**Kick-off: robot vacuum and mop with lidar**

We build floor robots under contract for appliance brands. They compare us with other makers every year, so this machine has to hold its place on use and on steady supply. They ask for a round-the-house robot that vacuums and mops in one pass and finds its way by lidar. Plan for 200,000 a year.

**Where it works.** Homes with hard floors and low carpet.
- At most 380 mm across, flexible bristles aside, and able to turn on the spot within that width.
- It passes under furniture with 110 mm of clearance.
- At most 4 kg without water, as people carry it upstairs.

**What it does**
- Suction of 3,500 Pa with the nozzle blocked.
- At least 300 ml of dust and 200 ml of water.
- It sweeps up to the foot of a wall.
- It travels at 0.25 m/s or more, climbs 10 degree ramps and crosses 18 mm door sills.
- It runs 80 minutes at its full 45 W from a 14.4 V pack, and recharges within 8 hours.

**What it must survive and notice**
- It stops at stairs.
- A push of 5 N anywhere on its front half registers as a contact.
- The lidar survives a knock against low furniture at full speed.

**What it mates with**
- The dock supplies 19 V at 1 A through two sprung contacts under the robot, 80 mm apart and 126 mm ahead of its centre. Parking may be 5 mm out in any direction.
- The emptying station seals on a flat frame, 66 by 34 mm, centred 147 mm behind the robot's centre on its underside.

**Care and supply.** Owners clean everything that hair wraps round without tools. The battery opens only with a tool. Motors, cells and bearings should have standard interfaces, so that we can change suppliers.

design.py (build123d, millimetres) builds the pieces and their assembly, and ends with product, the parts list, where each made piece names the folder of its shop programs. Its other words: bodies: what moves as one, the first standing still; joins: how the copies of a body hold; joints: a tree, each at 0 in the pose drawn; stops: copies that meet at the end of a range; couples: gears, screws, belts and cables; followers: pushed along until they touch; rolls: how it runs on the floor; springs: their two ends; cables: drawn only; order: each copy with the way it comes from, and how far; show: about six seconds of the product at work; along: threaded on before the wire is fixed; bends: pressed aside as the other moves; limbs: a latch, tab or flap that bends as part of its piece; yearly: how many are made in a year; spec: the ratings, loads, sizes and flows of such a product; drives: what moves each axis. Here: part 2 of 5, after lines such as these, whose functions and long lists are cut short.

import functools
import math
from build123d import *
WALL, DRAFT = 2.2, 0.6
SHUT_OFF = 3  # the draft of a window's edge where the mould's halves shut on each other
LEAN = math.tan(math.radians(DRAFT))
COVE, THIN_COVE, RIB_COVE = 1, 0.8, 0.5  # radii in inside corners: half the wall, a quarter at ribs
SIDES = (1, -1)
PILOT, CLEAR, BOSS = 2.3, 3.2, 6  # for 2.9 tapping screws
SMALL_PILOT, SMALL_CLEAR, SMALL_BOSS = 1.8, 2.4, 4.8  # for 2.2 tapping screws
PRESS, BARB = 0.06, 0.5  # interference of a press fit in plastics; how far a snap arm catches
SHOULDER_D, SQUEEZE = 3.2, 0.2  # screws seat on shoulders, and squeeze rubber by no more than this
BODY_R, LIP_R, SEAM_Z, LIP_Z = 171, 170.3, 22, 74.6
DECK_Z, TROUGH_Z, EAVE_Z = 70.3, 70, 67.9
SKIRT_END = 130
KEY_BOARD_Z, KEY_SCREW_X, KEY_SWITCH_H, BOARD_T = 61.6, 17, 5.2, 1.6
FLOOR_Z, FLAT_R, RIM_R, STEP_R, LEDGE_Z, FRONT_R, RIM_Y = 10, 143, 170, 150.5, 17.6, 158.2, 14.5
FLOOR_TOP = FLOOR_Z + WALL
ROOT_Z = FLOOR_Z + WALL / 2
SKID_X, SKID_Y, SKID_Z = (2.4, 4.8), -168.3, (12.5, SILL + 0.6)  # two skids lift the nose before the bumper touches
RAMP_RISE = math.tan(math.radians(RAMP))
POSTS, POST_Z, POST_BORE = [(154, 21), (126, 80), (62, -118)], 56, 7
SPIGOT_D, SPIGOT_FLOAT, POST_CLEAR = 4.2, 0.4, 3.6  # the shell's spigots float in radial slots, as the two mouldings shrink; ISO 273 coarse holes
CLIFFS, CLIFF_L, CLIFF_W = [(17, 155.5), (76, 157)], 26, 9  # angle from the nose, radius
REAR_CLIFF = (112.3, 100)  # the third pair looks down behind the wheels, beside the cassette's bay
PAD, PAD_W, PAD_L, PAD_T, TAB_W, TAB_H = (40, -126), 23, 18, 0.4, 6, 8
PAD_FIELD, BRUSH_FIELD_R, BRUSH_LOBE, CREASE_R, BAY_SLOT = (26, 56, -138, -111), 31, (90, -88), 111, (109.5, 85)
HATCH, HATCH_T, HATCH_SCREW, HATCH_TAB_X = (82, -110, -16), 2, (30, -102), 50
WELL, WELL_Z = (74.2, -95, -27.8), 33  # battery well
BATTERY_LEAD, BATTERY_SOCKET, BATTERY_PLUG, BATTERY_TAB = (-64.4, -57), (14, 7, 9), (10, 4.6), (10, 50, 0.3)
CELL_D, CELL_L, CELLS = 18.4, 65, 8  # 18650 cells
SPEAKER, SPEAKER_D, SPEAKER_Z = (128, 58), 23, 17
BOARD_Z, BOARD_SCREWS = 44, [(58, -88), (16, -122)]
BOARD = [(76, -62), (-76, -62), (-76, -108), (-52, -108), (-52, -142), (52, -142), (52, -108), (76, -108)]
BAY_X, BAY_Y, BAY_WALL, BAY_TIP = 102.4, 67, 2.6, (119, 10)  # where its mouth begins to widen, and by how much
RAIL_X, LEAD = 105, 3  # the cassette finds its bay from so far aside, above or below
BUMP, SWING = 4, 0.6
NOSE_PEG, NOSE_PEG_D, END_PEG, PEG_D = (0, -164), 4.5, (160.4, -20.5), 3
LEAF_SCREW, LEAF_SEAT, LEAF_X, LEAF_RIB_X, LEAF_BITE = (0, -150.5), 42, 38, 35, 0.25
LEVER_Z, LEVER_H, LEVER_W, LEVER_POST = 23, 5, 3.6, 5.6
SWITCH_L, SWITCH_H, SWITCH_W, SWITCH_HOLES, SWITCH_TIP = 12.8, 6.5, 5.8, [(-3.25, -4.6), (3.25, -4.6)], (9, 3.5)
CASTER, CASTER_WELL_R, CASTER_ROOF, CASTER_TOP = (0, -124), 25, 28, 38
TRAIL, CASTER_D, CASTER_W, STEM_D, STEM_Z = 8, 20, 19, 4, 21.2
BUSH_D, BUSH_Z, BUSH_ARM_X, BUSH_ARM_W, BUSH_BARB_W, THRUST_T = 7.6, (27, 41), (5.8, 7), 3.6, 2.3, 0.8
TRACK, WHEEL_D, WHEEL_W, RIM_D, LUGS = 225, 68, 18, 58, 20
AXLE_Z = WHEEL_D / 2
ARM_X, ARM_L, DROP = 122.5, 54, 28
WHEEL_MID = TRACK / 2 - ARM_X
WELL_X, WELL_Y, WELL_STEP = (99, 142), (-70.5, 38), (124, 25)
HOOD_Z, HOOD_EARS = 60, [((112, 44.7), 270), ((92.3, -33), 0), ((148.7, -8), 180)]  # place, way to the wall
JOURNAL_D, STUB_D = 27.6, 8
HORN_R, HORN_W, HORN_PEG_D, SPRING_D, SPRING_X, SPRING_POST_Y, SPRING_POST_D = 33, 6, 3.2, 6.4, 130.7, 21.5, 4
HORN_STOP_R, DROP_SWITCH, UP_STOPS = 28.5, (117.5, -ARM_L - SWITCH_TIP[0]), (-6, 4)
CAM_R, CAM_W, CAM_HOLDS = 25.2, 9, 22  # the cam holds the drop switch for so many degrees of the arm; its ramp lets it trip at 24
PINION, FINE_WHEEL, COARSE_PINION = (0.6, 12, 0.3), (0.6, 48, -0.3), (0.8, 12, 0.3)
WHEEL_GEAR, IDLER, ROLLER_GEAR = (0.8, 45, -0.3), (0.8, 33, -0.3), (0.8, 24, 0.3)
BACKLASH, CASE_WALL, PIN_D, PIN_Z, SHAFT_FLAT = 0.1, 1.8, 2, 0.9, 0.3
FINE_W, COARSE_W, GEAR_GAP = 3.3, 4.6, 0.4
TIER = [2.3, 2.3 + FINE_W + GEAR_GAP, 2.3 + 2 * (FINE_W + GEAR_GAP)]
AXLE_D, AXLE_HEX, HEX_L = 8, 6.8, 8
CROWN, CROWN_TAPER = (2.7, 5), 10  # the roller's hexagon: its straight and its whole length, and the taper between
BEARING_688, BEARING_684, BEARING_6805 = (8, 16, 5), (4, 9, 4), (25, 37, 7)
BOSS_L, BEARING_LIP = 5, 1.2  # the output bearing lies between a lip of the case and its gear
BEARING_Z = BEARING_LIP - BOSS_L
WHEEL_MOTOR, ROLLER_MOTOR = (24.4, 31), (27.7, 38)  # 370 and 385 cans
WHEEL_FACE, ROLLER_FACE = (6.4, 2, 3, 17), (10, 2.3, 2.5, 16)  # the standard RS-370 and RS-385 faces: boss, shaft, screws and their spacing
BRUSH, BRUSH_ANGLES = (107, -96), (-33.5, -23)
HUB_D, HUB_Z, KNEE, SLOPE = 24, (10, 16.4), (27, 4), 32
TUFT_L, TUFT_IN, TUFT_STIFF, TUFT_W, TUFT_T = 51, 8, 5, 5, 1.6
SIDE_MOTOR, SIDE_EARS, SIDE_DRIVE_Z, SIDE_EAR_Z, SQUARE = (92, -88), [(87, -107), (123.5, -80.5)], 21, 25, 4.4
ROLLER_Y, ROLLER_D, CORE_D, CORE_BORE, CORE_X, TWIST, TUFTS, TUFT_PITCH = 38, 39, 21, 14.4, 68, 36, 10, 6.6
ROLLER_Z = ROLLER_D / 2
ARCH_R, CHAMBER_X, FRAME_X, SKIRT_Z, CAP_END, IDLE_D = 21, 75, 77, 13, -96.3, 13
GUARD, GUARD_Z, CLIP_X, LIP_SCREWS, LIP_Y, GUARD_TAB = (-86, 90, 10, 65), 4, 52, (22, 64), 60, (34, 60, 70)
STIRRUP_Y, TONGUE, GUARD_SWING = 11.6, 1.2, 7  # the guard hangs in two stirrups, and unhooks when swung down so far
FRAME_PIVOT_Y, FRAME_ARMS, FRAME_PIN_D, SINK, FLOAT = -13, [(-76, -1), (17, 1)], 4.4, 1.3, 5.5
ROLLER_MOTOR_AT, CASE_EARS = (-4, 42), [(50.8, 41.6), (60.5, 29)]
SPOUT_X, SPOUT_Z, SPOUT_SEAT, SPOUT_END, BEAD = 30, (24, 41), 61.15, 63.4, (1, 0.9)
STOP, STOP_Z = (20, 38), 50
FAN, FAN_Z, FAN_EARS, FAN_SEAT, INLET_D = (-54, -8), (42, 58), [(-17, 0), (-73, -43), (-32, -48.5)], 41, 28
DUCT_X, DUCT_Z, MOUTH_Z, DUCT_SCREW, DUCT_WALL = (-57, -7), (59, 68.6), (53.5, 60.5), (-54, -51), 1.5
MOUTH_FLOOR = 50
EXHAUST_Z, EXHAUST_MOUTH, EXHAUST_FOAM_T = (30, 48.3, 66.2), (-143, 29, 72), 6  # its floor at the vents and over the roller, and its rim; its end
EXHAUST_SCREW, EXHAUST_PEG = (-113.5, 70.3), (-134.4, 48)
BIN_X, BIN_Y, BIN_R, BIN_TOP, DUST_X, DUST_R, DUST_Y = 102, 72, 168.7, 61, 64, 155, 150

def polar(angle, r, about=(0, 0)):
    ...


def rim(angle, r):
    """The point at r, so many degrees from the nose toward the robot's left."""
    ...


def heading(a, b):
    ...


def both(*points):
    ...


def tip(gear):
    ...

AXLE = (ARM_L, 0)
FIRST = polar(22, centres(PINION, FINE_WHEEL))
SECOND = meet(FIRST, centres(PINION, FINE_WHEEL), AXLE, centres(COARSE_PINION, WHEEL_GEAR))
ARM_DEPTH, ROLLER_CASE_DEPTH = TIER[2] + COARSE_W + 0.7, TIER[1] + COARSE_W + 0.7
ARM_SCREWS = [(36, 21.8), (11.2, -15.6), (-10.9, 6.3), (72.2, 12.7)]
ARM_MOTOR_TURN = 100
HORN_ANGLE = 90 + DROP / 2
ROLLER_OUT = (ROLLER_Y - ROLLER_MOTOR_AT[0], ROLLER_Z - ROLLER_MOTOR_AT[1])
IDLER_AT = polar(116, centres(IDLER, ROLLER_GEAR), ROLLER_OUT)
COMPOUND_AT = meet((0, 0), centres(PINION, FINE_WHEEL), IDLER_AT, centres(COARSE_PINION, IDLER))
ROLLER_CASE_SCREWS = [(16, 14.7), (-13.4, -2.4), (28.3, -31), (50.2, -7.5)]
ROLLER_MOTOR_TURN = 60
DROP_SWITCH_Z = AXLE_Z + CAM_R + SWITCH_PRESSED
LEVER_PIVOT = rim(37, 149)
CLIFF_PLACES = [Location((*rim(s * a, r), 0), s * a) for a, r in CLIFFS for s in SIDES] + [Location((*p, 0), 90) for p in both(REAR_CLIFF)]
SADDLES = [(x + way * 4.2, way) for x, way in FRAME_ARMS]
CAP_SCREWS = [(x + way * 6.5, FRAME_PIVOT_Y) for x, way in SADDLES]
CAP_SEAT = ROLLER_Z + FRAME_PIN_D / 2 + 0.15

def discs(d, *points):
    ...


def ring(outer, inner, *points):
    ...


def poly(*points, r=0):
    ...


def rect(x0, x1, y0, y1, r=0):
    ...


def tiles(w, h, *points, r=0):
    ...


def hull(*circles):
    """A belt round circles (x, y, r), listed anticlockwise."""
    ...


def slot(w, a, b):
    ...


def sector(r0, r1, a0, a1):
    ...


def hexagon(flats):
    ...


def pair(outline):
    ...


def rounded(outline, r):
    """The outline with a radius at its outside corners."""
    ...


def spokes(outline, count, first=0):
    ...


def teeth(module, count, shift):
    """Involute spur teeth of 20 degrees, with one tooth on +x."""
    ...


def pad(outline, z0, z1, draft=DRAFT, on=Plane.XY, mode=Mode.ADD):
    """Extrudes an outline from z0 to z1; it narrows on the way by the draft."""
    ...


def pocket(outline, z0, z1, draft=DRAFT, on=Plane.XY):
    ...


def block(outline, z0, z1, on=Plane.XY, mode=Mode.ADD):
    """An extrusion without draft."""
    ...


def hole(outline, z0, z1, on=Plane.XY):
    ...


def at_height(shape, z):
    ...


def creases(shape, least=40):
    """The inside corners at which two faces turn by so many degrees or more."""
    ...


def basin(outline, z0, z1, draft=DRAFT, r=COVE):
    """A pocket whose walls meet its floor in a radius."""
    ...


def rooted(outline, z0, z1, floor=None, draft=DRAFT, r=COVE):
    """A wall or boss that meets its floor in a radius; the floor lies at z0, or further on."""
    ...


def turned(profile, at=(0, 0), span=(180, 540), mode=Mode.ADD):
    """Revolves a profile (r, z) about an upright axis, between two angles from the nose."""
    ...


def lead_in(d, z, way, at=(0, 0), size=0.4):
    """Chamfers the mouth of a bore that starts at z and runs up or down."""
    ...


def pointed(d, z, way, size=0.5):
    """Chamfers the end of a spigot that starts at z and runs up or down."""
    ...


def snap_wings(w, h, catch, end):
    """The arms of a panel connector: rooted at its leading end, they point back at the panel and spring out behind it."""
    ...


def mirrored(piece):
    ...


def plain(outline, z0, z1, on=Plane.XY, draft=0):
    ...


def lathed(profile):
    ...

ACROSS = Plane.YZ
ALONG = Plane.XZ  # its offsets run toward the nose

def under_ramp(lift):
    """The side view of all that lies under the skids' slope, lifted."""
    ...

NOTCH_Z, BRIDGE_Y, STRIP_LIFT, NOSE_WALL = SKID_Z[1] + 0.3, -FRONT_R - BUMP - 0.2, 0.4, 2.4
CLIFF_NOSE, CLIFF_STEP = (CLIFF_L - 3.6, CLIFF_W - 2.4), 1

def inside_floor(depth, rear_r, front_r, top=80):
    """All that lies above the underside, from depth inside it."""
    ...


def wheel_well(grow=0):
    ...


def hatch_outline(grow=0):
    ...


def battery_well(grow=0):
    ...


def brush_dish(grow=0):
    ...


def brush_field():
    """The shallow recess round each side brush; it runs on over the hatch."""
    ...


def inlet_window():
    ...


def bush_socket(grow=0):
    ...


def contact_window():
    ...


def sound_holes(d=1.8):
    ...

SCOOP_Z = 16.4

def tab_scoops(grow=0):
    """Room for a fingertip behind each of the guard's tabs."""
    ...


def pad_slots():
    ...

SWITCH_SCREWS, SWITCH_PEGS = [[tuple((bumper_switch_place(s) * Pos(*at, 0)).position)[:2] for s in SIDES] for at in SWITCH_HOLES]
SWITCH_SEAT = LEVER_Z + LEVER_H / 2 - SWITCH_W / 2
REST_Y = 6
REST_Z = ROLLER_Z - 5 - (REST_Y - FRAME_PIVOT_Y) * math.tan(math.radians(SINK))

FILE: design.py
def make_chassis():
    ears = [(s * x, y, way if s > 0 else 180 - way) for (x, y), way in HOOD_EARS for s in SIDES]
    bay_top, ledge_top, wall_top = DECK_Z - 0.2, LEDGE_Z + WALL, EAVE_Z - 0.3
    with BuildPart() as standing:  # all that stands on the floor's slope
        rooted(pair(wheel_well(WALL)) - pair(wheel_well()), FLOOR_Z, AXLE_Z, FLOOR_TOP)
        pad(discs(BOSS + 0.4, *(e[:2] for e in ears)) + [slot(1.8, e[:2], polar(e[2], 4.8, e)) for e in ears], FLOOR_Z, AXLE_Z)
        rooted(discs(POST_BORE + 4.4, *both(*POSTS)), FLOOR_Z, POST_Z, FLOOR_TOP)
        rooted(rect(-RAIL_X - BAY_WALL, RAIL_X + BAY_WALL, BAY_Y, BAY_Y + BAY_WALL + 0.2), FLOOR_Z, bay_top, FLOOR_TOP)
        pad(pair(tiles(4, 2, *((BAY_X + 2, BIN_Y + 3 + 6.4 * k) for k in range(7)))), FLOOR_Z, SEAM_Z)  # the cassette slides on these ribs
        inner, outer = RAIL_X - 0.1, RAIL_X + BAY_WALL
        rooted(pair(poly((inner, BAY_Y + 1), (outer, BAY_Y + 1), (outer, BAY_TIP[0] - 4), (outer + LEAD, BAY_TIP[0] + 3), (inner + LEAD, BAY_TIP[0] + 4), (inner, BAY_TIP[0] - 3))), FLOOR_Z, EAVE_Z - 0.3, FLOOR_TOP)
        pad(discs(BOSS + 0.4, EXHAUST_SCREW), FLOOR_Z, AXLE_Z)
        pad(discs(3.6, EXHAUST_PEG) + tiles(1.8, 10, EXHAUST_PEG), FLOOR_Z, EXHAUST_Z[0])
        rooted(ring(SPEAKER_D + 3.4, SPEAKER_D - 2.4, SPEAKER), FLOOR_Z, SPEAKER_Z, FLOOR_TOP)
        pad(pair(tiles(CLIFF_W + 2.8, CLIFF_L + 2.8, REAR_CLIFF, r=2.4)), FLOOR_Z, LEDGE_Z + 10)  # seats of the rear cliff sensors
        rooted(ring(2 * (CASTER_WELL_R + WALL), 20, CASTER), FLOOR_Z, CASTER_ROOF + WALL, FLOOR_TOP)
        pad(discs(BOSS + 0.3, *both(*SIDE_EARS)), FLOOR_Z, SIDE_EAR_Z)
        pad(discs(8.4, *both(LEVER_PIVOT)), FLOOR_Z, LEVER_Z - 0.1)
        pad(discs(BOSS + 0.6, LEAF_SCREW), FLOOR_Z, LEAF_SEAT)
        pad(Sketch() + [slot(4.4, *ends) for ends in zip(SWITCH_SCREWS, SWITCH_PEGS)], FLOOR_Z, SWITCH_SEAT)
        ribs = [((144, 2), (154, 21)), ((154, 21), (125.2, 31)), ((154, 21), (148, 58)), ((148, 58), (126, 80)), ((126, 80), (106, 80)), ((126, 80), (124, 104)), ((124, 104), (106, 104)),
                ((62, -118), (62, -96)), ((75, -30), (98, -24))]
        pad(pair(Sketch() + [slot(1.5, *ends) for ends in ribs]), FLOOR_Z, 26)
        rooted(rect(-38, 12, -6.7, -5.3), FLOOR_Z, 26, FLOOR_TOP, r=THIN_COVE)
        for at in both(BRUSH):
            turned(brush_dish(WALL), at)
        add(inside_floor(WALL / 2, 167.5, FRONT_R - 0.6), mode=Mode.INTERSECT)
    with BuildPart() as front_walls:  # they stand on the ledge's rim
        front_wall = lambda a0, a1: pair(sector(FRONT_R - 2.5 - 2 * COVE, FRONT_R, a0, a1))
        pad(front_wall(1.6, 9) + front_wall(41, 58) + front_wall(82.5, 94.5), ledge_top, wall_top)
        pad(front_wall(57, 71), ledge_top, AXLE_Z - 0.3)
        basin(discs(2 * (FRONT_R - 2.5 + (wall_top - ledge_top) * LEAN)), wall_top, ledge_top)
    with BuildPart() as skids:  # the bumper's peg runs between them
        pad(pair(rect(*SKID_X, SKID_Y, 5 - STEP_R)), LEDGE_Z, SKID_Z[0])
        pad(pair(rect(*SKID_X, SKID_Y, 1 - STEP_R)), LEDGE_Z, SKID_Z[1])
        hole(under_ramp(0), -10, 10, ACROSS)
    with BuildPart() as part:
        add(inside_floor(0, RIM_R, FRONT_R, SEAM_Z))
        add(inside_floor(WALL, RIM_R + 5, FRONT_R + 2), mode=Mode.SUBTRACT)
        add(standing.part)
        add(front_walls.part)
        pods = Sketch() + [place * tiles(CLIFF_L + 2.8, CLIFF_W + 2.8, r=2.4) for place in CLIFF_PLACES[:-2]]
        pad(pods, LEDGE_Z, LEDGE_Z + 10)
        block(pair(rect(154, 161.4, END_PEG[1] - PEG_D / 2 - 3, END_PEG[1] - PEG_D / 2)), LEDGE_Z, ledge_top)
        hole(Pos(BUMP + 0.6, 0) * under_ramp(STRIP_LIFT + NOSE_WALL) & rect(-200, 0, LEDGE_Z, SEAM_Z), -50, 50, ACROSS)  # clears the strip's slope
        add(skids.part)
        pad(pair(sector(165.6, 167.6, 100.5, SKIRT_END + 6)), SEAM_Z - 1, SEAM_Z + 4.5)  # locates the side walls
        # Battery well, caster tower and the posts on them
        pad(hatch_outline(WALL), ROOT_Z, FLOOR_Z + HATCH_T + WALL, 0)
        rooted(battery_well(WALL), ROOT_Z, WELL_Z + WALL, FLOOR_Z + HATCH_T + WALL)
        block(discs(24, CASTER), CASTER_ROOF, CASTER_ROOF + WALL)
        pad(rect(-12, 12, WELL[1] - 6, WELL[1] - 1), ROOT_Z, CASTER_ROOF + WALL)
        pad(bush_socket(1.9), CASTER_ROOF, CASTER_TOP)
        block(discs(3, EXHAUST_PEG), EXHAUST_Z[0] - 1, EXHAUST_Z[0] + DUCT_WALL)
        pad(discs(BOSS, *both(HATCH_SCREW)), FLOOR_TOP, 23)
        rooted(discs(BOSS + 0.3, *both(BOARD_SCREWS[0])) + rect(-50, 50, -71.8, -70.2), WELL_Z + 1, BOARD_Z, WELL_Z + WALL, r=THIN_COVE)
        pad(discs(BOSS + 0.3, *both(BOARD_SCREWS[1])), CASTER_ROOF + 1, BOARD_Z)
        pad(discs(BOSS + 0.4, DUCT_SCREW), WELL_Z + 1, DUCT_Z[0])
        pad(discs(BOSS, *FAN_EARS[1:]), WELL_Z + 1, FAN_SEAT)
        pad(discs(BOSS + 0.6, FAN_EARS[0]), ROOT_Z, FAN_SEAT)
        block(discs(LEVER_POST, *both(LEVER_PIVOT)), LEVER_Z - 1, LEVER_Z + LEVER_H + 0.2)
        block(discs(1.9, *SWITCH_PEGS), SWITCH_SEAT - 1, SWITCH_SEAT + 3)
        pocket(discs(1.6, *SWITCH_SCREWS), SWITCH_SEAT, SWITCH_SEAT - 5)
        pad(ring(SPEAKER_D + 3.2, SPEAKER_D + 0.2, SPEAKER), SPEAKER_Z - 0.5, SPEAKER_Z + 3, 0)
        # Saddles and rests of the roller frame
        pad(tiles(3.6, 10, *((x, FRAME_PIVOT_Y) for x, _ in SADDLES)) + discs(BOSS, *CAP_SCREWS) + [slot(1.6, (x, FRAME_PIVOT_Y), at) for (x, _), at in zip(SADDLES, CAP_SCREWS)], ROOT_Z, CAP_SEAT)
        pad(tiles(8, 2, *((x, REST_Y - 1) for x, _ in FRAME_ARMS)), ROOT_Z, REST_Z, 0)
        seat = slot(FRAME_PIN_D + 0.3, (FRAME_PIVOT_Y, ROLLER_Z), (FRAME_PIVOT_Y, 30))
        for x, _ in SADDLES:
            hole(seat, x - 2.1, x + 2.1, ACROSS)
        # What is cut from below
        hole(hatch_outline(0.2) - discs(2 * CASTER_WELL_R + 4, CASTER), FLOOR_Z, FLOOR_Z + HATCH_T)
        basin(battery_well(), FLOOR_Z, WELL_Z)
        hole(tiles(12.6, 6, *both((HATCH_TAB_X, HATCH[2] - 2.8))), FLOOR_Z, 16)
        hole(tiles(12.6, 4, *both((HATCH_TAB_X, HATCH[2] + 1.5))), FLOOR_TOP, 16)
        hole(tiles(BATTERY_SOCKET[0] + 0.2, BATTERY_SOCKET[1] + 0.2, BATTERY_LEAD), WELL_Z - 1, WELL_Z + 3)
        basin(discs(2 * CASTER_WELL_R, CASTER), FLOOR_Z - 1, CASTER_ROOF)
        for at in both(BRUSH):
            turned(brush_dish(), at, mode=Mode.SUBTRACT)
        pocket(discs(POST_BORE + 0.6, *both(*POSTS)), FLOOR_Z - 1, POST_Z - 3)
        (x0, x1), (xs, ys) = WELL_X, WELL_STEP
        opening = poly((x0 + 0.3, -42.5), (121, -42.5), (121, -60), (x1 - 0.3, -60), (x1 - 0.3, ys - 0.3), (xs - 0.3, ys - 0.3), (xs - 0.3, WELL_Y[1] - 0.3), (x0 + 0.3, WELL_Y[1] - 0.3), r=1.5)
        roller = rect(GUARD[0] - 1, GUARD[1] + 2.8, GUARD[2] - 2, BAY_Y - 0.1, 1) + rect(CAP_END - 0.3, -80, ROLLER_Y - 12, ROLLER_Y + 13, 2)
        hole(pair(opening), FLOOR_Z - 1, ledge_top + 1)
        hole(roller + sound_holes(), FLOOR_Z - 1, SPEAKER_Z - 1)
        (flare_y, flare), bay_y = BAY_TIP, BAY_Y + BAY_WALL + 0.2
        hole(pair(poly((0, bay_y), (BAY_X, bay_y), (BAY_X, flare_y), (BAY_X + flare, flare_y + flare), (BAY_X + flare, 180), (0, 180))), FLOOR_Z - 1, SEAM_Z + 1)
        pocket(tab_scoops(), FLOOR_Z - 1, SCOOP_Z, SHUT_OFF)
        pocket(discs(3.4, *both(*SIDE_EARS, *(at for at, _ in HOOD_EARS[:2]))), FLOOR_Z - 1, 15.4, 1)
        hole(pair(tiles(2.6, 10, BAY_SLOT, r=1)), FLOOR_Z - 1, FLOOR_Z + 1)
        hole(brush_field() + pair(rect(*PAD_FIELD, 2) - tiles(PAD_W + 1, PAD_L + 3, PAD, r=1)), FLOOR_Z - 1, FLOOR_Z + 0.5)
        pocket(discs(3.4, FAN_EARS[0]), FLOOR_Z, FAN_SEAT - 12, 1)
        pocket(discs(3.2, DUCT_SCREW), WELL_Z, DUCT_Z[0] - 12, 1)
        hole(tiles(46, 13, *both((44, -2.5)), r=3), FLOOR_Z, FLOOR_Z + 0.5)  # label fields
        hole(pad_slots(), FLOOR_Z - 1, FLOOR_TOP + 2)
        # What is cut from above
        pivot = (-ARM_L, AXLE_Z)
        for s in SIDES:
            hole(discs(JOURNAL_D + 0.3, pivot), s * (x0 - 3), s * (x0 + 0.5), ACROSS)
            hole(discs(STUB_D + 0.3, pivot), s * (x1 - 0.5), s * (x1 + 3), ACROSS)
        hole(Sketch() + [place * tiles(CLIFF_L, CLIFF_W, r=1) for place in CLIFF_PLACES], ledge_top, AXLE_Z)
        for more, top in ((0.2, ledge_top), (0.6 + 2 * BARB, LEDGE_Z + CLIFF_STEP)):
            hole(Sketch() + [place * tiles(CLIFF_NOSE[0] + more, CLIFF_NOSE[1] + 0.2) for place in CLIFF_PLACES], FLOOR_Z - 1, top)
        hole(slot(NOSE_PEG_D + 0.3, (0, -170), (0, NOSE_PEG[1] + BUMP - 0.15)), LEDGE_Z - 0.5, SEAM_Z + 1)
        pocket(rect(DUCT_X[0] - 0.5, DUCT_X[1] + 0.5, BAY_Y - 2, BAY_Y + 5), bay_top, MOUTH_FLOOR)
        hole(inlet_window() + contact_window(), -BAY_Y + 1, -BAY_Y - 4, ALONG)
        hole(discs(POST_CLEAR, *both(*POSTS)), POST_Z - 4, POST_Z)
        hole(Sketch() + [slot(SPIGOT_D + 0.2, *(polar(heading((0, 0), at), s * SPIGOT_FLOAT, at) for s in SIDES)) for at in both(*POSTS)], POST_Z - 1, POST_Z)
        pocket(bush_socket(0.05), CASTER_ROOF, CASTER_TOP)
        hole(discs(7, *both(BRUSH)), LEDGE_Z - 1, SIDE_DRIVE_Z)
        for points, mouth, depth in (([e[:2] for e in ears] + [EXHAUST_SCREW], AXLE_Z, 15), (both(*SIDE_EARS), SIDE_EAR_Z, 8.2), (both(LEVER_PIVOT), LEVER_Z + LEVER_H + 0.2, 9.7), ([LEAF_SCREW], LEAF_SEAT, 15),
                                     (CAP_SCREWS, CAP_SEAT, 9.4), (both(*BOARD_SCREWS), BOARD_Z, 9.6), ([DUCT_SCREW], DUCT_Z[0], 10), (FAN_EARS[:1], FAN_SEAT, 10),
                                     (FAN_EARS[1:], FAN_SEAT, 6.6), (both(HATCH_SCREW), FLOOR_Z + HATCH_T, -9.5)):
            pocket(discs(PILOT + 0.1, *points), mouth, mouth - depth, 0.8)
        # Radii at the root of the side walls' lip, in the ledge's step, and in the corners of the brushes' dishes and of the bay
        for (x, y), z, r in ((rim(118, 165.6), SEAM_Z - 0.4, COVE), (rim(18, STEP_R - WALL), LEDGE_Z - 1, COVE), (polar(135, 14, BRUSH), LEDGE_Z, RIB_COVE), ((RAIL_X, bay_y), AXLE_Z, RIB_COVE)):
            long_edges = part.edges().filter_by(lambda e: e.length > 50)
            fillet([long_edges.sort_by_distance((s * x, y, z))[0] for s in SIDES], r)
    return part.part


def make_battery_hatch():
    top = FLOOR_Z + HATCH_T
    with BuildPart() as part:
        block(hatch_outline() - discs(2 * CASTER_WELL_R + 4.4, CASTER), FLOOR_Z, top)
        for s in SIDES:
            y = HATCH[2]
            block(poly((y - 4, top - 0.5), (y, top - 0.5), (y, FLOOR_TOP + 0.15), (y + 2.4, FLOOR_TOP + 0.15), (y + 2.4, 13.4), (y - 0.6, 14), (y - 4, 14)), s * HATCH_TAB_X - 6, s * HATCH_TAB_X + 6, ACROSS)
        hole(rect(-54, 54, -93, -22, 2), FLOOR_Z, FLOOR_Z + 0.3)  # the rating label's field
        hole(brush_field(), FLOOR_Z, FLOOR_Z + 0.5)
        turned([(CREASE_R, FLOOR_Z), (140, FLOOR_Z), (140, FLOOR_Z + 0.8)], mode=Mode.SUBTRACT)  # its front corners rise outside a crease
        hole(discs(CLEAR, *both(HATCH_SCREW)), FLOOR_Z, top)
    return part.part


def make_battery():
    with BuildPart() as part:
        cells = [((k - (CELLS - 1) / 2) * CELL_D, CELL_D / 2) for k in range(CELLS)]
        block(discs(CELL_D, *cells) + rect(cells[0][0], cells[-1][0], 1.2, CELL_D - 1.2), -CELL_L / 2 - 0.5, CELL_L / 2 + 0.5, ALONG)
        block(tiles(*BATTERY_PLUG, (BATTERY_LEAD[0], BATTERY_LEAD[1] - (WELL[1] + WELL[2]) / 2)), CELL_D - 2, CELL_D + 6)  # plugs in as the pack goes home
        (w, length, t), x, y = BATTERY_TAB, cells[0][0] + CELL_D / 2, -CELL_L / 2
        block(rect(x - w / 2, x + w / 2, y, y + length), t, 2 * t)  # the pull tab lies folded between two cells, under the plug
        block(rect(x - w / 2, x + w / 2, y, y + 10), t, 2)
    return part.part


def make_battery_socket():
    w, h, length = BATTERY_SOCKET
    with BuildPart() as part:
        block(tiles(w + 3, h + 3), -1.2, 0)
        block(tiles(w, h), 0, length)
        snap_wings(w, h, WALL + 0.05, length)
        hole(tiles(*BATTERY_PLUG), -1.2, 4)
    return part.part


BATTERY_PAD = (110, 30, 4)


def make_battery_pad():
    return plain(tiles(*BATTERY_PAD[:2], r=2), 0, BATTERY_PAD[2])


PAD_BEND = 0.4
TAB_BARB = (PAD_T + WALL + 0.05, 5.5, 0.4)


def make_charging_pad():
    y = PAD_L / 2 + 0.2 - PAD_BEND + 0.2
    with BuildPart() as part:
        block(tiles(PAD_W, PAD_L - 1), 0, PAD_T)
        knee = (y, PAD_T + PAD_BEND)
        bend = ring(2 * (PAD_BEND + PAD_T), 2 * PAD_BEND, knee) & rect(y, y + 2, -1, knee[1])
        block(pair(rect(0, y, 0, PAD_T) + bend + rect(y + PAD_BEND, y + PAD_BEND + PAD_T, knee[1], TAB_H)), -TAB_W / 2, TAB_W / 2, ACROSS)
        barbs = pair(poly((TAB_W / 2 - 1, TAB_BARB[0]), (TAB_W / 2 + TAB_BARB[2], TAB_BARB[0]), (TAB_W / 2, TAB_BARB[1]), (TAB_W / 2 - 1, TAB_BARB[1])))
        for s in SIDES:
            block(barbs, s * (y + PAD_BEND), s * (y + PAD_BEND + PAD_T), ALONG)
    return part.part


def make_speaker():
    return lathed([(0, 1.2), (9, 0.3), (9.5, 0), (SPEAKER_D / 2, 0), (SPEAKER_D / 2, 3), (7, 4), (7, 6.5), (0, 6.5)])


def make_main_board():
    return plain(poly(*BOARD, r=2) - discs(CLEAR, *both(*BOARD_SCREWS)), 0, BOARD_T)


SHIELD_Z, SHIELD_T = 55, 1.4


def shield_outline(grow=0):
    return poly(*((x + math.copysign(grow, x), y + (grow if y > -80 else -grow)) for x, y in ((65, -74), (-65, -74), (-65, -99), (-41, -99), (-41, -130), (41, -130), (41, -99), (65, -99))), r=3)


def make_board_shield():
    seat, legs = BOARD_Z + BOARD_T, both(*BOARD_SCREWS)
    with BuildPart() as part:
        block(shield_outline(), SHIELD_Z, SHIELD_Z + SHIELD_T)
        pad(shield_outline(), SHIELD_Z, seat + 5)
        basin(shield_outline(-SHIELD_T), seat + 5, SHIELD_Z, r=THIN_COVE)
        rooted(discs(9, *legs), SHIELD_Z, seat, r=THIN_COVE)
        pocket(discs(6.6, *legs), SHIELD_Z + SHIELD_T, seat + 1.4)
        hole(discs(CLEAR, *legs), seat, SHIELD_Z)
    return part.part


# ---- Caster ----

def caster_slot(grow=0):
    return tiles(CASTER_W + 1.6 + 2 * grow, CASTER_D + 3 + 2 * grow, (0, TRAIL), r=6 + grow)


def caster_bowl(lift, r, to):
    """The bowl's arc, run on to a wider rim, and all between it and a height."""
    with BuildSketch() as profile:
        with BuildLine():
            arc = RadiusArc((0, 5.5 + lift), (r, 14 + lift), -36)
            run_on = PolarLine(arc @ 1, 6, direction=arc % 1)
            Polyline(run_on @ 1, ((run_on @ 1).X, to), (0, to), arc @ 0)
        make_face()
    return profile.sketch


def make_caster_fork():
    axle, (bore, r), top = (TRAIL, CASTER_D / 2), (21.8, 23.6), 17
    with BuildPart() as part:
        turned(caster_bowl(1.9, bore, 4))
        pad(caster_slot(1.8), 5, STEM_Z + 1.8)
        fillet(creases(part.part), THIN_COVE)
        turned(caster_bowl(0, r, 30) & (rect(0, r, 4, top) + rect(0, r - 0.7, top, 30)), mode=Mode.INTERSECT)
        block(ring(2 * r, 2 * bore), top - 2, top)
        block(discs(6, axle), -17.5, 17.5, ACROSS)
        rooted(discs(8.4), STEM_Z + 1, BUSH_Z[0] - THRUST_T - 0.05, STEM_Z + 1.8, r=RIB_COVE)
        basin(caster_slot(), 4, STEM_Z)
        hole(discs(STEM_HEAD[0] + 0.1), STEM_Z - COVE, STEM_Z)  # the stem's head seats flat
        hole(discs(STEM_D - 0.04), STEM_Z - 1, CASTER_ROOF)
        hole(discs(3, axle), -24, 24, ACROSS)
    return part.part


def make_caster_roller():
    r, half = CASTER_D / 2, CASTER_W / 2
    with BuildPart() as part:
        with BuildSketch() as profile:
            with BuildLine():
                ThreePointArc((r - 2.6, -half), (r, 0), (r - 2.6, half))
                Polyline((r - 2.6, half), (1.75, half), (1.58, 0), (1.75, -half), (r - 2.6, -half))
            make_face()
        turned(profile.sketch)
        for s in SIDES:
            turned([(3.5, s * half), (6.2, s * half), (6, s * 1), (3.7, s * 1)], mode=Mode.SUBTRACT)
    return part.part


def make_caster_bush():
    """Two arms hold it in the chassis. Their barbs slope both ways: a pull of 16 N takes the caster out for cleaning."""
    (low, high), (inner, outer), catch = BUSH_Z, BUSH_ARM_X, CASTER_TOP + 0.05
    face = outer - (catch - CASTER_ROOF) * LEAN
    barb = poly((face - 0.5, catch), (face + 0.05, catch), (face + 0.05 + BARB, catch + 0.25), (face + 0.05 + BARB, catch + 0.7), (face - 0.2, high - 0.5), (face - 0.5, high - 0.5))
    with BuildPart() as part:
        block(discs(12) + tiles(2 * outer, BUSH_ARM_W), low, CASTER_ROOF)
        pad(discs(BUSH_D), CASTER_ROOF, high)
        pad(pair(rect(inner, outer, -BUSH_ARM_W / 2, BUSH_ARM_W / 2)), CASTER_ROOF, high - 0.5)
        block(pair(barb), -BUSH_BARB_W / 2, BUSH_BARB_W / 2, ALONG)
        pocket(discs(STEM_D + 0.38), low, high)
        lead_in(STEM_D + 0.38, low, 1, size=0.3)
    return part.part


def make_thrust_washer():
    return plain(ring(9, 4.3), 0, THRUST_T)


STEM_GROOVE, STEM_L, STEM_HEAD = BUSH_Z[1] + 0.1 - STEM_Z, 22, (6.4, 1.5)


def make_caster_stem():
    r, (head, high) = STEM_D / 2, STEM_HEAD
    return lathed([(0, -high), (head / 2 - 0.3, -high), (head / 2, 0.3 - high), (head / 2, 0), (r, 0), (r, STEM_GROOVE), (1.6, STEM_GROOVE),
                   (1.6, STEM_GROOVE + 0.65), (r, STEM_GROOVE + 0.65), (r, STEM_L - 0.3), (r - 0.3, STEM_L), (0, STEM_L)])


def make_clip():
    return plain(ring(7, 3.2) - poly((0, -1.3), (4, -1.7), (4, 1.7), (0, 1.3)), 0, 0.6)


# ---- Gears and gear cases ----

ROOM = 0.8 + CASE_WALL


def shaft_flat(d, tight=0):
    return discs(d - tight) - rect(d / 2 - SHAFT_FLAT, d, -d, d)


def motor_pinion(face):
    return plain(teeth(*PINION) - shaft_flat(face[1], PRESS), 0, FINE_W + 0.4)


def make_pinion():
    return motor_pinion(WHEEL_FACE)


def make_roller_pinion():
    return motor_pinion(ROLLER_FACE)


def compound_gear(small, width):
    with BuildPart() as part:
        block(teeth(*FINE_WHEEL), 0, FINE_W)
        hole(ring(23, 2 * tip(small) + 0.6), FINE_W - 1.4, FINE_W)
        block(teeth(*small), FINE_W, FINE_W + width + GEAR_GAP + 0.2)
        hole(discs(PIN_D + 0.1), 0, 12)
    return part.part


def make_first_gear():
    return compound_gear(PINION, FINE_W)


def make_second_gear():
    return compound_gear(COARSE_PINION, COARSE_W)


def make_idler():
    with BuildPart() as part:
        block(teeth(*IDLER), 0, COARSE_W)
        hole(ring(19, 6), COARSE_W - 1.4, COARSE_W)
        hole(ring(19, 8.4), 0, 1.4)
        hole(discs(PIN_D + 0.1), 0, COARSE_W)
    return part.part


def output_gear(gear, low):
    """Gear and shaft in one: a seat for a 688 bearing, and a journal for the cover."""
    high, seat = low + COARSE_W, BEARING_Z + BEARING_688[2]
    web = ring(2 * (tip(gear) - 3.9), 11) if tip(gear) > 15 else ring(14.6, 11)
    block(teeth(*gear), low, high)
    pocket(web, high, high - 1.3, 3)
    pocket(web, low, low + 1.3, 3)
    pad(discs(10), low, seat, 1.2)
    block(discs(AXLE_D + 0.04), BEARING_Z, seat)
    block(discs(10), high, high + 0.5)  # runs against the cover
    block(discs(7), high, high + 2.3)
    pocket(discs(4.4), high + 2.3, -1, 1)

def make_wheel_gear():
    end = -BOSS_L - HEX_L
    with BuildPart() as part:
        output_gear(WHEEL_GEAR, TIER[2])
        pad(rounded(hexagon(AXLE_HEX), THIN_COVE), BEARING_Z, end)
        pointed(AXLE_HEX + 0.8, end, 1, 0.7)
        pocket(discs(PILOT + 0.1), end, -3.5, 1)
    return part.part


def make_roller_gear():
    """Its hexagon is short and crowned, so that the roller tilts on it."""
    straight, end = [BEARING_Z - length for length in CROWN]
    with BuildPart() as part:
        output_gear(ROLLER_GEAR, TIER[1])
        block(hexagon(AXLE_HEX), BEARING_Z, straight)
        pad(hexagon(AXLE_HEX), straight, end, CROWN_TAPER)
        pocket(discs(PILOT + 0.1), end, -3.5, 1)
    return part.part


def case_outline(circles, grow=0):
    return hull(*((*at, r + grow) for at, r in circles))


def case_features(circles, depth, screws, pins, out, face, motor_turn):
    """Floor, wall, bosses and bearing seat of a gear case; pins maps each pin to the underside of its gear."""
    pad(case_outline(circles), 0, depth, 0.8)
    basin(case_outline(circles, -CASE_WALL), depth, CASE_WALL, 0.8, THIN_COVE)
    hole(discs(face[2] + 2.7, *motor_screws(face, motor_turn)), CASE_WALL, CASE_WALL + THIN_COVE)  # the screws' heads seat flat
    pad(discs(SMALL_BOSS + 0.2, *screws), 0, depth, 1)
    for at, low in pins.items():
        pad(discs(4.8, at), CASE_WALL, low - 0.15)
    pad(discs(20, out), 0, -BOSS_L)
    hole(discs(BEARING_688[1] - PRESS, out), BEARING_Z, CASE_WALL)
    lead_in(BEARING_688[1] - PRESS, CASE_WALL, -1, out)
    hole(discs(13.6, out), -BOSS_L, 0)
    hole(discs(face[0] + 0.1) + discs(face[2] + 0.2, *motor_screws(face, motor_turn)), 0, CASE_WALL)
    hole(discs(PIN_D - 0.015, *pins), PIN_Z, depth)
    pocket(discs(SMALL_PILOT + 0.05, *screws), depth, max(CASE_WALL, depth - 10.5), 1)


def cover_features(circles, depth, screws, pins, out):
    """A gear case's cover; pins maps each pin to the top of its gear."""
    block(case_outline(circles) + discs(SMALL_BOSS, *screws), depth, depth + CASE_WALL)
    for at, high in pins.items():
        pad(discs(4.8, at), depth, high + 0.15)
    pad(discs(4.8, *pins), depth + CASE_WALL, depth + CASE_WALL + 1.2, 10)
    pad(ring(6.4, 3.2), depth, TIER[1] + 0.1, 1)  # keeps the pinion on its shaft
    hole(discs(PIN_D + 0.05, *pins), 0, depth + CASE_WALL + 0.2)
    hole(discs(7.2, out) + discs(SMALL_CLEAR, *screws), 0, depth + CASE_WALL)
    lead_in(7.2, depth, 1, out, 0.3)


def motor_screws(face, turn=0):
    return [polar(turn + a, face[3] / 2) for a in (0, 180)]


ARM_CIRCLES = [((0, 0), 13.5), (SECOND, tip(FINE_WHEEL) + ROOM), (AXLE, tip(WHEEL_GEAR) + ROOM), (FIRST, tip(FINE_WHEEL) + ROOM)]
ROLLER_CIRCLES = [((0, 0), 14.5), (COMPOUND_AT, tip(FINE_WHEEL) + ROOM), (ROLLER_OUT, tip(ROLLER_GEAR) + ROOM), (IDLER_AT, tip(IDLER) + ROOM)]
ROLLER_EARS = [(y - ROLLER_MOTOR_AT[0], z - ROLLER_MOTOR_AT[1]) for y, z in CASE_EARS]
HORN_PEG, HORN_T, HORN_BARB_Z = polar(HORN_ANGLE, HORN_R), 3, 10.2


def horn_barb(reach=1.2, wide=1.3):
    """Beside the peg, where the spring's hook bears."""
    return Pos(*HORN_PEG) * Rot(0, 0, HORN_ANGLE + 90) * rect(HORN_PEG_D / 2 - 0.15, HORN_PEG_D / 2 + reach, -wide / 2, wide / 2)


def under_barb():
    """The room of the mould's blade that forms the barb's underside: its three free sides lean."""
    with BuildPart() as part:
        pad(horn_barb(2), HORN_BARB_Z, -1, -SHUT_OFF)
        block(horn_barb(4, 6), -1, HORN_BARB_Z, mode=Mode.INTERSECT)
    return part.part


def cam_outline(inset, root):
    """An arc about the pivot, with a ramp at its end; it is closed at the radius root."""
    start, corner, end = 80, 90 + CAM_HOLDS, 93 + DROP
    top, low = CAM_R - inset, CAM_R - inset - math.radians(end - corner) * CAM_R * RAMP_RISE
    with BuildSketch() as sketch:
        with BuildLine():
            ThreePointArc(*(polar(a, top) for a in (start, 90, corner)))
            Polyline(polar(corner, top), polar(end, low), polar(end + 12, root), polar(start - 12, root), polar(start, top))
        make_face()
    return sketch.sketch


@functools.cache
def make_left_arm():
    shoulder = WELL_X[0] + 0.3 - ARM_X
    with BuildPart() as part:
        knuckle = polar(HORN_ANGLE, HORN_STOP_R)
        block(hull((*polar(HORN_ANGLE, 16), HORN_W / 2), (*knuckle, HORN_W / 2)) + hull((*knuckle, HORN_W / 2 - 0.2), (*HORN_PEG, HORN_PEG_D / 2 + 0.1)), 0, HORN_T)
        block(cam_outline(0, 12), 0, HORN_T)  # braces the horn, and carries the cam
        pad((cam_outline(0, 12) - cam_outline(CASE_WALL, 11)) & sector(15, 30, 171, 182.5 + DROP), 0, -CAM_W)
        case_features(ARM_CIRCLES, ARM_DEPTH, ARM_SCREWS, {FIRST: TIER[0], SECOND: TIER[1]}, AXLE, WHEEL_FACE, ARM_MOTOR_TURN)
        block(ring(30, WHEEL_MOTOR[0] + 0.2), 0, CASE_WALL)
        pad(ring(30, WHEEL_MOTOR[0] + 0.2), 0, shoulder)  # the motor's sleeve is the arm's pivot
        fillet(at_height(part.part, 0).filter_by(lambda e: round(e.length / math.pi, 1) in (20, round(WHEEL_MOTOR[0] + 0.2, 1))), THIN_COVE)  # in the sleeve, and round the bearing's boss
        block(ring(JOURNAL_D, WHEEL_MOTOR[0] + 0.7), shoulder, shoulder - 2.8)
        pocket(discs(WHEEL_MOTOR[0] + 0.9), shoulder - 2.8, shoulder, 2)
        pad(discs(HORN_PEG_D + 0.15, HORN_PEG), HORN_T, HORN_BARB_Z + 2.3, 1)
        add(under_barb(), mode=Mode.SUBTRACT)
        block(horn_barb() + Pos(*polar(HORN_ANGLE - 90, 0.6)) * horn_barb(), HORN_BARB_Z, HORN_BARB_Z + 1.6)  # keeps the hook on
    return part.part


def make_right_arm():
    return mirrored(make_left_arm())


@functools.cache
def make_left_arm_cover():
    top = ARM_DEPTH + CASE_WALL
    with BuildPart() as part:
        cover_features(ARM_CIRCLES, ARM_DEPTH, ARM_SCREWS, {FIRST: TIER[2] - 0.2, SECOND: TIER[2] + COARSE_W + 0.2}, AXLE)
        block(discs(12), top, WELL_X[1] - 0.4 - ARM_X)
        block(discs(STUB_D), top, WELL_X[1] + WALL + 0.3 - ARM_X)
        pocket(discs(3.2), ARM_DEPTH, top + 3.6)
    return part.part


def make_right_arm_cover():
    return mirrored(make_left_arm_cover())


def make_roller_gear_case():
    with BuildPart() as part:
        block(Sketch() + [slot(7, at, polar(heading(at, ROLLER_OUT) - 25, 10, at)) for at in ROLLER_EARS], 0, CASE_WALL)
        case_features(ROLLER_CIRCLES, ROLLER_CASE_DEPTH, ROLLER_CASE_SCREWS, {COMPOUND_AT: TIER[0], IDLER_AT: TIER[1]}, ROLLER_OUT, ROLLER_FACE, ROLLER_MOTOR_TURN)
        hole(discs(SMALL_CLEAR, *ROLLER_EARS), 0, CASE_WALL)
    return part.part


def make_roller_gear_cover():
    high = TIER[1] + COARSE_W + 0.2
    with BuildPart() as part:
        cover_features(ROLLER_CIRCLES, ROLLER_CASE_DEPTH, ROLLER_CASE_SCREWS, {COMPOUND_AT: high, IDLER_AT: high}, ROLLER_OUT)
    return part.part


def motor_can(d, length, face):
    r, boss, bore = d / 2, face[0] / 2, face[1] / 2 + 0.03
    with BuildPart() as part:
        turned([(bore, 1.6), (boss, 1.6), (boss, 0), (r - 0.8, 0), (r, -0.8), (r, -length), (4, -length), (4, -length - 1.5), (bore, -length - 1.5)])
        hole(discs(face[2], *motor_screws(face)), -4, 0)
        block(tiles(0.5, 2.2, *both((r - 3, 0))), -length - 3, -length)  # terminals
    return part.part


def motor_shaft(tail, face):
    with BuildPart() as part:
        block(discs(face[1]), -tail, 1.8)
        block(shaft_flat(face[1]), 1.8, 6.5)
    return part.part


def make_wheel_motor():
    return motor_can(*WHEEL_MOTOR, WHEEL_FACE)


def make_wheel_motor_shaft():
    with BuildPart() as part:
        add(motor_shaft(WHEEL_MOTOR[1] + 6, WHEEL_FACE))
        block(discs(14), -WHEEL_MOTOR[1] - 8.5, -WHEEL_MOTOR[1] - 5.6)  # the encoder's magnet disc
    return part.part


def make_encoder_board():
    face = -WHEEL_MOTOR[1] - 3
    with BuildPart() as part:
        block(ring(24, 5), face - 1.2, face)
        block(tiles(4, 1.6, (0, -9)) + tiles(1.6, 4, (-9, 0)) + tiles(3, 9, (9.2, 0)), face - 5, face - 1)  # Hall sensors and socket
    return part.part


def make_roller_motor():
    return motor_can(*ROLLER_MOTOR, ROLLER_FACE)


def make_roller_motor_shaft():
    return motor_shaft(ROLLER_MOTOR[1] + 2, ROLLER_FACE)


# ---- Wheels ----

def wheel_rim():
    """The rim's outside, with the notched rib that keys the tyre."""
    with BuildPart() as part:
        for s in SIDES:
            pad(discs(RIM_D), WHEEL_MID, WHEEL_MID + s * WHEEL_W / 2, 1.2)
        block(spokes(rect(RIM_D / 2 - 1, RIM_D / 2 + 1, -3, 3), 10), WHEEL_MID - 1, WHEEL_MID + 1)
    return part.part


WEB = (-BOSS_L - HEX_L - 2.2, -BOSS_L - HEX_L - 0.2)


def make_wheel_hub():
    inner, outer = WHEEL_MID - WHEEL_W / 2, WHEEL_MID + WHEEL_W / 2
    spoke_top = outer - 4
    with BuildPart() as part:
        add(wheel_rim())
        pocket(discs(RIM_D - 3.8), outer, spoke_top, 1.2)
        basin(discs(RIM_D - 3.8), inner, WEB[0], 2)
        basin(rounded(ring(RIM_D - 4.4, 24.8) - spokes(rect(0, RIM_D, -0.6, 0.6), 6), 1.5 * COVE), spoke_top, WEB[1])
        pad(ring(24.4, 21.2), spoke_top, outer - 0.5)  # labyrinth round the bearing's boss
        basin(discs(21.2), spoke_top, WEB[1])
        rooted(discs(11), WEB[1], BEARING_Z - 0.6)
        block(discs(10), BEARING_Z - 1, BEARING_Z)
        pocket(rounded(hexagon(AXLE_HEX + 0.1), THIN_COVE), BEARING_Z, WEB[1])
        lead_in(AXLE_HEX + 0.1, BEARING_Z, -1, size=0.6)
        hole(discs(CLEAR), inner, outer)
    return part.part


def make_tyre():
    with BuildPart() as part:
        for s in SIDES:
            tread = discs(WHEEL_D - 5) + (spokes(poly((30, -3.4), (35, -2.4), (35, 2.4), (30, 3.4)), LUGS, 90 + (s > 0) * 180 / LUGS) & discs(WHEEL_D))
            pad(tread, WHEEL_MID, WHEEL_MID + s * WHEEL_W / 2)
        add(wheel_rim(), mode=Mode.SUBTRACT)
    return part.part


HOOD_TOP = HOOD_Z + 2
HORN_TRAVEL = HORN_STOP_R * math.sin(math.radians(DROP / 2)) + HORN_W / 2


def tyre_window(grow=0):
    return rect(WELL_X[0] + 2.6 - grow, ARM_X + 0.6 + grow, -25 - grow, 25 + grow, 1.5 + grow)


def switch_pocket():
    return tiles(SWITCH_W - PRESS, SWITCH_L, DROP_SWITCH)


@functools.cache
def make_left_wheel_housing():
    pivot, (x0, x1), post = (-ARM_L, AXLE_Z), WELL_X, (SPRING_X, SPRING_POST_Y)
    with BuildPart() as up_stop:  # the raised gear case lies against these ribs, right over the axle
        pad(tiles(x1 - ARM_X - 1, 2, *(((x1 + ARM_X + 3) / 2, y) for y in UP_STOPS)), HOOD_Z, AXLE_Z + 19)
        case = Pos(*pivot) * case_outline(ARM_CIRCLES)
        pocket(case, ARM_X, ARM_X + ARM_DEPTH, 0.8, ACROSS)
        hole(Pos(0, 0.6) * case, ARM_X + ARM_DEPTH - 0.6, x1 + 2, ACROSS)
    with BuildPart() as part:
        pad(wheel_well(WALL), AXLE_Z, HOOD_TOP)
        block(Sketch() + [slot(8, at, polar(way, 3, at)) for at, way in HOOD_EARS], AXLE_Z, AXLE_Z + WALL)
        basin(wheel_well(), AXLE_Z, HOOD_Z)
        add(up_stop.part)
        rooted(tyre_window(1.6) - tyre_window(), HOOD_TOP, DECK_Z - 0.2, r=THIN_COVE)
        pad(discs(SPRING_POST_D + 0.08, post), HOOD_TOP, DECK_Z - 0.2)  # the deck closes over it
        pad(tiles(9, 1.6, post) + tiles(1.6, 5, (SPRING_X, SPRING_POST_Y + 2.5)), HOOD_TOP, SPRING_FROM[1] - SPRING_WIRE)  # brace it up to the hook
        block(tiles(SWITCH_W + 2.6, SWITCH_L + 2.6, DROP_SWITCH), HOOD_TOP, HOOD_TOP + 0.9)
        horn_slot = rect(ARM_X - 0.5, ARM_X + 13.2, -ARM_L - HORN_TRAVEL - 1, -ARM_L + HORN_TRAVEL)  # the horn stops only the drop
        hole(tyre_window() + horn_slot, HOOD_Z - 1, HOOD_TOP)
        hole(tyre_window(), HOOD_TOP, HOOD_TOP + THIN_COVE)
        hole(switch_pocket(), HOOD_Z - 1, HOOD_TOP + 3)
        block(tiles(SWITCH_W + 2.6, 4, DROP_SWITCH), DROP_SWITCH_Z, DROP_SWITCH_Z - 1)  # the switch's ledges
        hole(tiles(4.2, 14, (DROP_SWITCH[0], DROP_SWITCH[1] + 4)), HOOD_Z - 3, HOOD_TOP + 3)  # for its leaf
        hole(discs(JOURNAL_D + 0.3, pivot), x0 - 3, x0 + 1, ACROSS)
        hole(discs(STUB_D + 0.3, pivot), x1 - 1, x1 + 3, ACROSS)
        hole(discs(CLEAR, *(at for at, _ in HOOD_EARS)), AXLE_Z, AXLE_Z + WALL)
    return part.part


def make_right_wheel_housing():
    return mirrored(make_left_wheel_housing())


SPRING_FROM = (HORN_PEG[0] - ARM_L + HORN_PEG_D / 2, AXLE_Z + HORN_PEG[1])
SPRING_L, SPRING_WIRE = SPRING_POST_Y - SPRING_POST_D / 2 - SPRING_FROM[0], 0.8


def make_wheel_spring():
    return plain(ring(SPRING_D, SPRING_D - 2 * SPRING_WIRE), 0, SPRING_L)


# ---- Side brushes ----

def sloping(angle):
    """Square to a brush arm at its knee; z runs out along the bristles."""
    way = (*polar(angle, math.cos(math.radians(SLOPE))), -math.sin(math.radians(SLOPE)))
    return Plane((*polar(angle, KNEE[0]), KNEE[1]), (*polar(angle + 90, 1), 0), way)


BRUSH_ARMS = (0, 120, 240)
SHAFT_END, SHAFT_GROOVE = HUB_Z[0] + 1.8, (13, 14.2)


def make_side_brush():
    low, high = HUB_Z
    with BuildPart() as part:
        turned([(0, low), (HUB_D / 2 - 2, low), (HUB_D / 2, low + 2), (HUB_D / 2 - 0.1, high), (0, high)])
        for angle in BRUSH_ARMS:
            block(tiles(TUFT_W + 1.8, TUFT_T + 2, r=1.2), -19, 0, sloping(angle))
            hole(tiles(TUFT_W, TUFT_T, r=0.6), -TUFT_IN, 0, sloping(angle))
        hole(discs(40), high, high + 5)
        pocket(ring(HUB_D - 4.4, 9.6), high, low + 2)
        hole(tiles(SQUARE, SQUARE), SHAFT_END, high)
        block(tiles(SQUARE + 1, SQUARE + 1) - tiles(SQUARE - 0.7, SQUARE), SHAFT_GROOVE[0] + 0.05, SHAFT_GROOVE[1] - 0.05)  # snaps into the shaft's groove
    return part.part


def make_bristles():
    return plain(tiles(TUFT_W, TUFT_T, r=0.6), -TUFT_IN, TUFT_STIFF)


def from_brush(at):
    return (at[0] - BRUSH[0], at[1] - BRUSH[1])


@functools.cache
def make_left_side_drive():
    motor, ears, low = from_brush(SIDE_MOTOR), [from_brush(at) for at in SIDE_EARS], SIDE_DRIVE_Z
    with BuildPart() as part:
        block(hull((0, 0, 10.5), (3, 11, 10), (*motor, 13)), low, low + 12)
        block(Sketch() + [slot(7, at, polar(heading(at, (-4, 6)), 10, at)) for at in ears], SIDE_EAR_Z, SIDE_EAR_Z + 2)
        turned([(0, low + 12), (12.2, low + 12), (12.2, low + 31), (3.2, low + 31), (3.2, low + 33), (0, low + 33)], motor)
        block(discs(6.8), LEDGE_Z + 0.3, low)  # the output's bush
        hole(discs(5.06), LEDGE_Z, low + 9)
        hole(discs(CLEAR, *ears), SIDE_EAR_Z, SIDE_EAR_Z + 2)
    return part.part


def make_right_side_drive():
    return mirrored(make_left_side_drive())


def make_side_drive_shaft():
    with BuildPart() as part:
        block(discs(5), HUB_Z[1], SIDE_DRIVE_Z + 8.9)
        block(tiles(SQUARE, SQUARE), SHAFT_END, HUB_Z[1])
        chamfer(part.edges().group_by(Axis.Z)[0], 0.5)
        hole(pair(rect(SQUARE / 2 - 0.35, 4, -4, 4)), *SHAFT_GROOVE)
    return part.part


FELT = (13, 6.4, 1)


def make_felt_washer():
    return plain(ring(*FELT[:2]), 0, FELT[2])


# ---- Roller module ----

def arch(r, low=SKIRT_Z, flare=0):
    return (discs(2 * r, (ROLLER_Y, ROLLER_Z)) & rect(0, 80, ROLLER_Z, 60)) + poly((ROLLER_Y - r, ROLLER_Z), (ROLLER_Y - r - flare, low), (ROLLER_Y + r + flare, low), (ROLLER_Y + r, ROLLER_Z))


def spout(grow=0, side=0):
    return rect(-SPOUT_X - grow - side, SPOUT_X + grow + side, SPOUT_Z[0] - grow, SPOUT_Z[1] + grow, 8 + grow)


CATCH_Z, CATCH, SPOUT_MID, NECK_FLARE = ROLLER_Z + 0.8, 1.2, sum(SPOUT_Z) / 2, 1.2


def make_roller_frame():
    outer, pivot = ARCH_R + 2, (FRAME_PIVOT_Y, ROLLER_Z)
    with BuildPart() as envelope:
        for end in (60, SKIRT_Z):
            pad(rect(-FRAME_X, FRAME_X, 0, 80), ROLLER_Z, end)
    with BuildPart() as chamber:
        block(arch(ARCH_R, SKIRT_Z - 1, 0.1), -FRAME_X, FRAME_X, ACROSS)
        pad(rect(-CHAMBER_X, CHAMBER_X, 0, 80), SKIRT_Z - 1, 60, mode=Mode.INTERSECT)
        fillet([edge for end in chamber.faces().filter_by(Axis.X, tolerance=1) for edge in end.edges() if (edge @ 0.5).Z > SKIRT_Z - 0.9], COVE)
    with BuildPart() as ears:
        block(Sketch() + [hull((y, z, 2.5), (y, z - 10, 2.7)) for y, z in CASE_EARS], FRAME_X - 12, FRAME_X, ACROSS)
        pad(rect(FRAME_X - 11, FRAME_X + 1, 0, 80), ROLLER_Z, 60, mode=Mode.INTERSECT)
    with BuildPart() as arms:
        for end in (ROLLER_Z - 6, ROLLER_Z + 6):
            pad(tiles(2.4, 50, *((x, 0) for x, _ in FRAME_ARMS)), ROLLER_Z, end, 1)
        block(slot(10, pivot, (ROLLER_Y - outer + 3, ROLLER_Z)), -100, 100, ACROSS, Mode.INTERSECT)
    with BuildPart() as neck:
        for end in (60, ROLLER_Z):
            pad(rect(-40, 40, 0, SPOUT_SEAT), SPOUT_MID, end)
        wide = SPOUT_X + 0.3
        block(spout(0.3) + pair(poly((0, ROLLER_Z), (wide + NECK_FLARE, ROLLER_Z), (wide, SPOUT_MID), (0, SPOUT_MID))), -ROLLER_Y - 6, -SPOUT_END, ALONG, Mode.INTERSECT)
    with BuildPart() as part:
        block(arch(outer, flare=-0.1), -FRAME_X, FRAME_X, ACROSS)
        add(envelope.part, mode=Mode.INTERSECT)
        add(neck.part)
        block(spout(), 1 - SPOUT_SEAT, -SPOUT_END, ALONG)
        block(spout(BEAD[1]), BEAD[0] - SPOUT_END, -SPOUT_END, ALONG)  # the bellows' collar lies behind this bead
        block(arch(IDLE_D / 2 + 2.1, flare=-0.1), CAP_END + 0.3, -CHAMBER_X, ACROSS)
        add([ears.part, arms.part])
        for x, way in FRAME_ARMS:
            block(discs(FRAME_PIN_D, pivot), x, x + way * 6, ACROSS)
            block(discs(8, pivot), x, x + way * 2.2, ACROSS)
        front, rear, low = STIRRUP_Y - 2.3, ROLLER_Y + outer + CATCH, CATCH_Z - 1.6
        bar = poly((front, low), (STIRRUP_Y - 0.4, low), (STIRRUP_Y, ROLLER_Z), (STIRRUP_Y, CATCH_Z), (front, CATCH_Z))
        catch = poly((ROLLER_Y, low), (rear, low), (rear, ROLLER_Z), (rear - 1.5, CATCH_Z + 1.2), (ROLLER_Y, CATCH_Z))
        for s in SIDES:  # a stirrup for each of the guard's tongues, and behind a ramp that lets its hook go at a pull of 8 N
            block(bar + catch, s * (CLIP_X - 7), s * (CLIP_X + 7), ACROSS)
            block(tiles(2, 7, *((s * CLIP_X + u * 7.8, front + 3.5) for u in SIDES)), ROLLER_Z - 1.5, ROLLER_Z + 1.5)
        pad(tiles(10, 1.8, STOP), ROLLER_Z + ARCH_R + 0.5, STOP_Z)
        add(chamber.part, mode=Mode.SUBTRACT)
        pad(spout(-2), -SPOUT_END, -ROLLER_Y - 4, on=ALONG, mode=Mode.SUBTRACT)
        hole(arch(10.1, SKIRT_Z - 1, 0.1), CHAMBER_X - 1, FRAME_X + 1, ACROSS)
        hole(arch(IDLE_D / 2 + 0.05, SKIRT_Z - 1, 0.1), CAP_END - 1, 1 - CHAMBER_X, ACROSS)
        hole(discs(SMALL_PILOT, *CASE_EARS), FRAME_X - 9, FRAME_X, ACROSS)
    return part.part


LIP_SEAT, LIP_T = GUARD_Z + 2, 1.2
LIP_HEAD = LIP_SEAT - LIP_T + SQUEEZE


def clip_sides():
    """Trims tongues, hooks and their windows to one tapering width, inside BuildPart."""
    pad(tiles(13.6, 80, *both((CLIP_X, ROLLER_Y))), GUARD_Z - 1, 30, SHUT_OFF, mode=Mode.INTERSECT)


def clip_windows():
    """The room under the guard's two tongues and two hooks."""
    low, high, hook = GUARD_Z - 1, CATCH_Z + 0.05, ROLLER_Y + ARCH_R + 2 + CATCH
    window = lambda y0, y1: poly((y0, low), (y1, low), (y1 - (high - low) * LEAN, high), (y0 + (high - low) * math.tan(math.radians(SHUT_OFF)), high))
    with BuildPart() as part:
        block(window(hook - 1.9, hook + 0.35) + window(GUARD[2] - 1, STIRRUP_Y + 0.33), -100, 100, ACROSS)
        clip_sides()
    return part.part


def guard_section(lift):
    y0, y1 = GUARD[2:]
    return [(y0, FLOOR_Z + lift), (21 + lift * 0.25, GUARD_Z + lift), (54 - lift * 0.4, GUARD_Z + lift), (55 - lift * 0.4, LIP_SEAT + lift), (y1, LIP_SEAT + lift)]
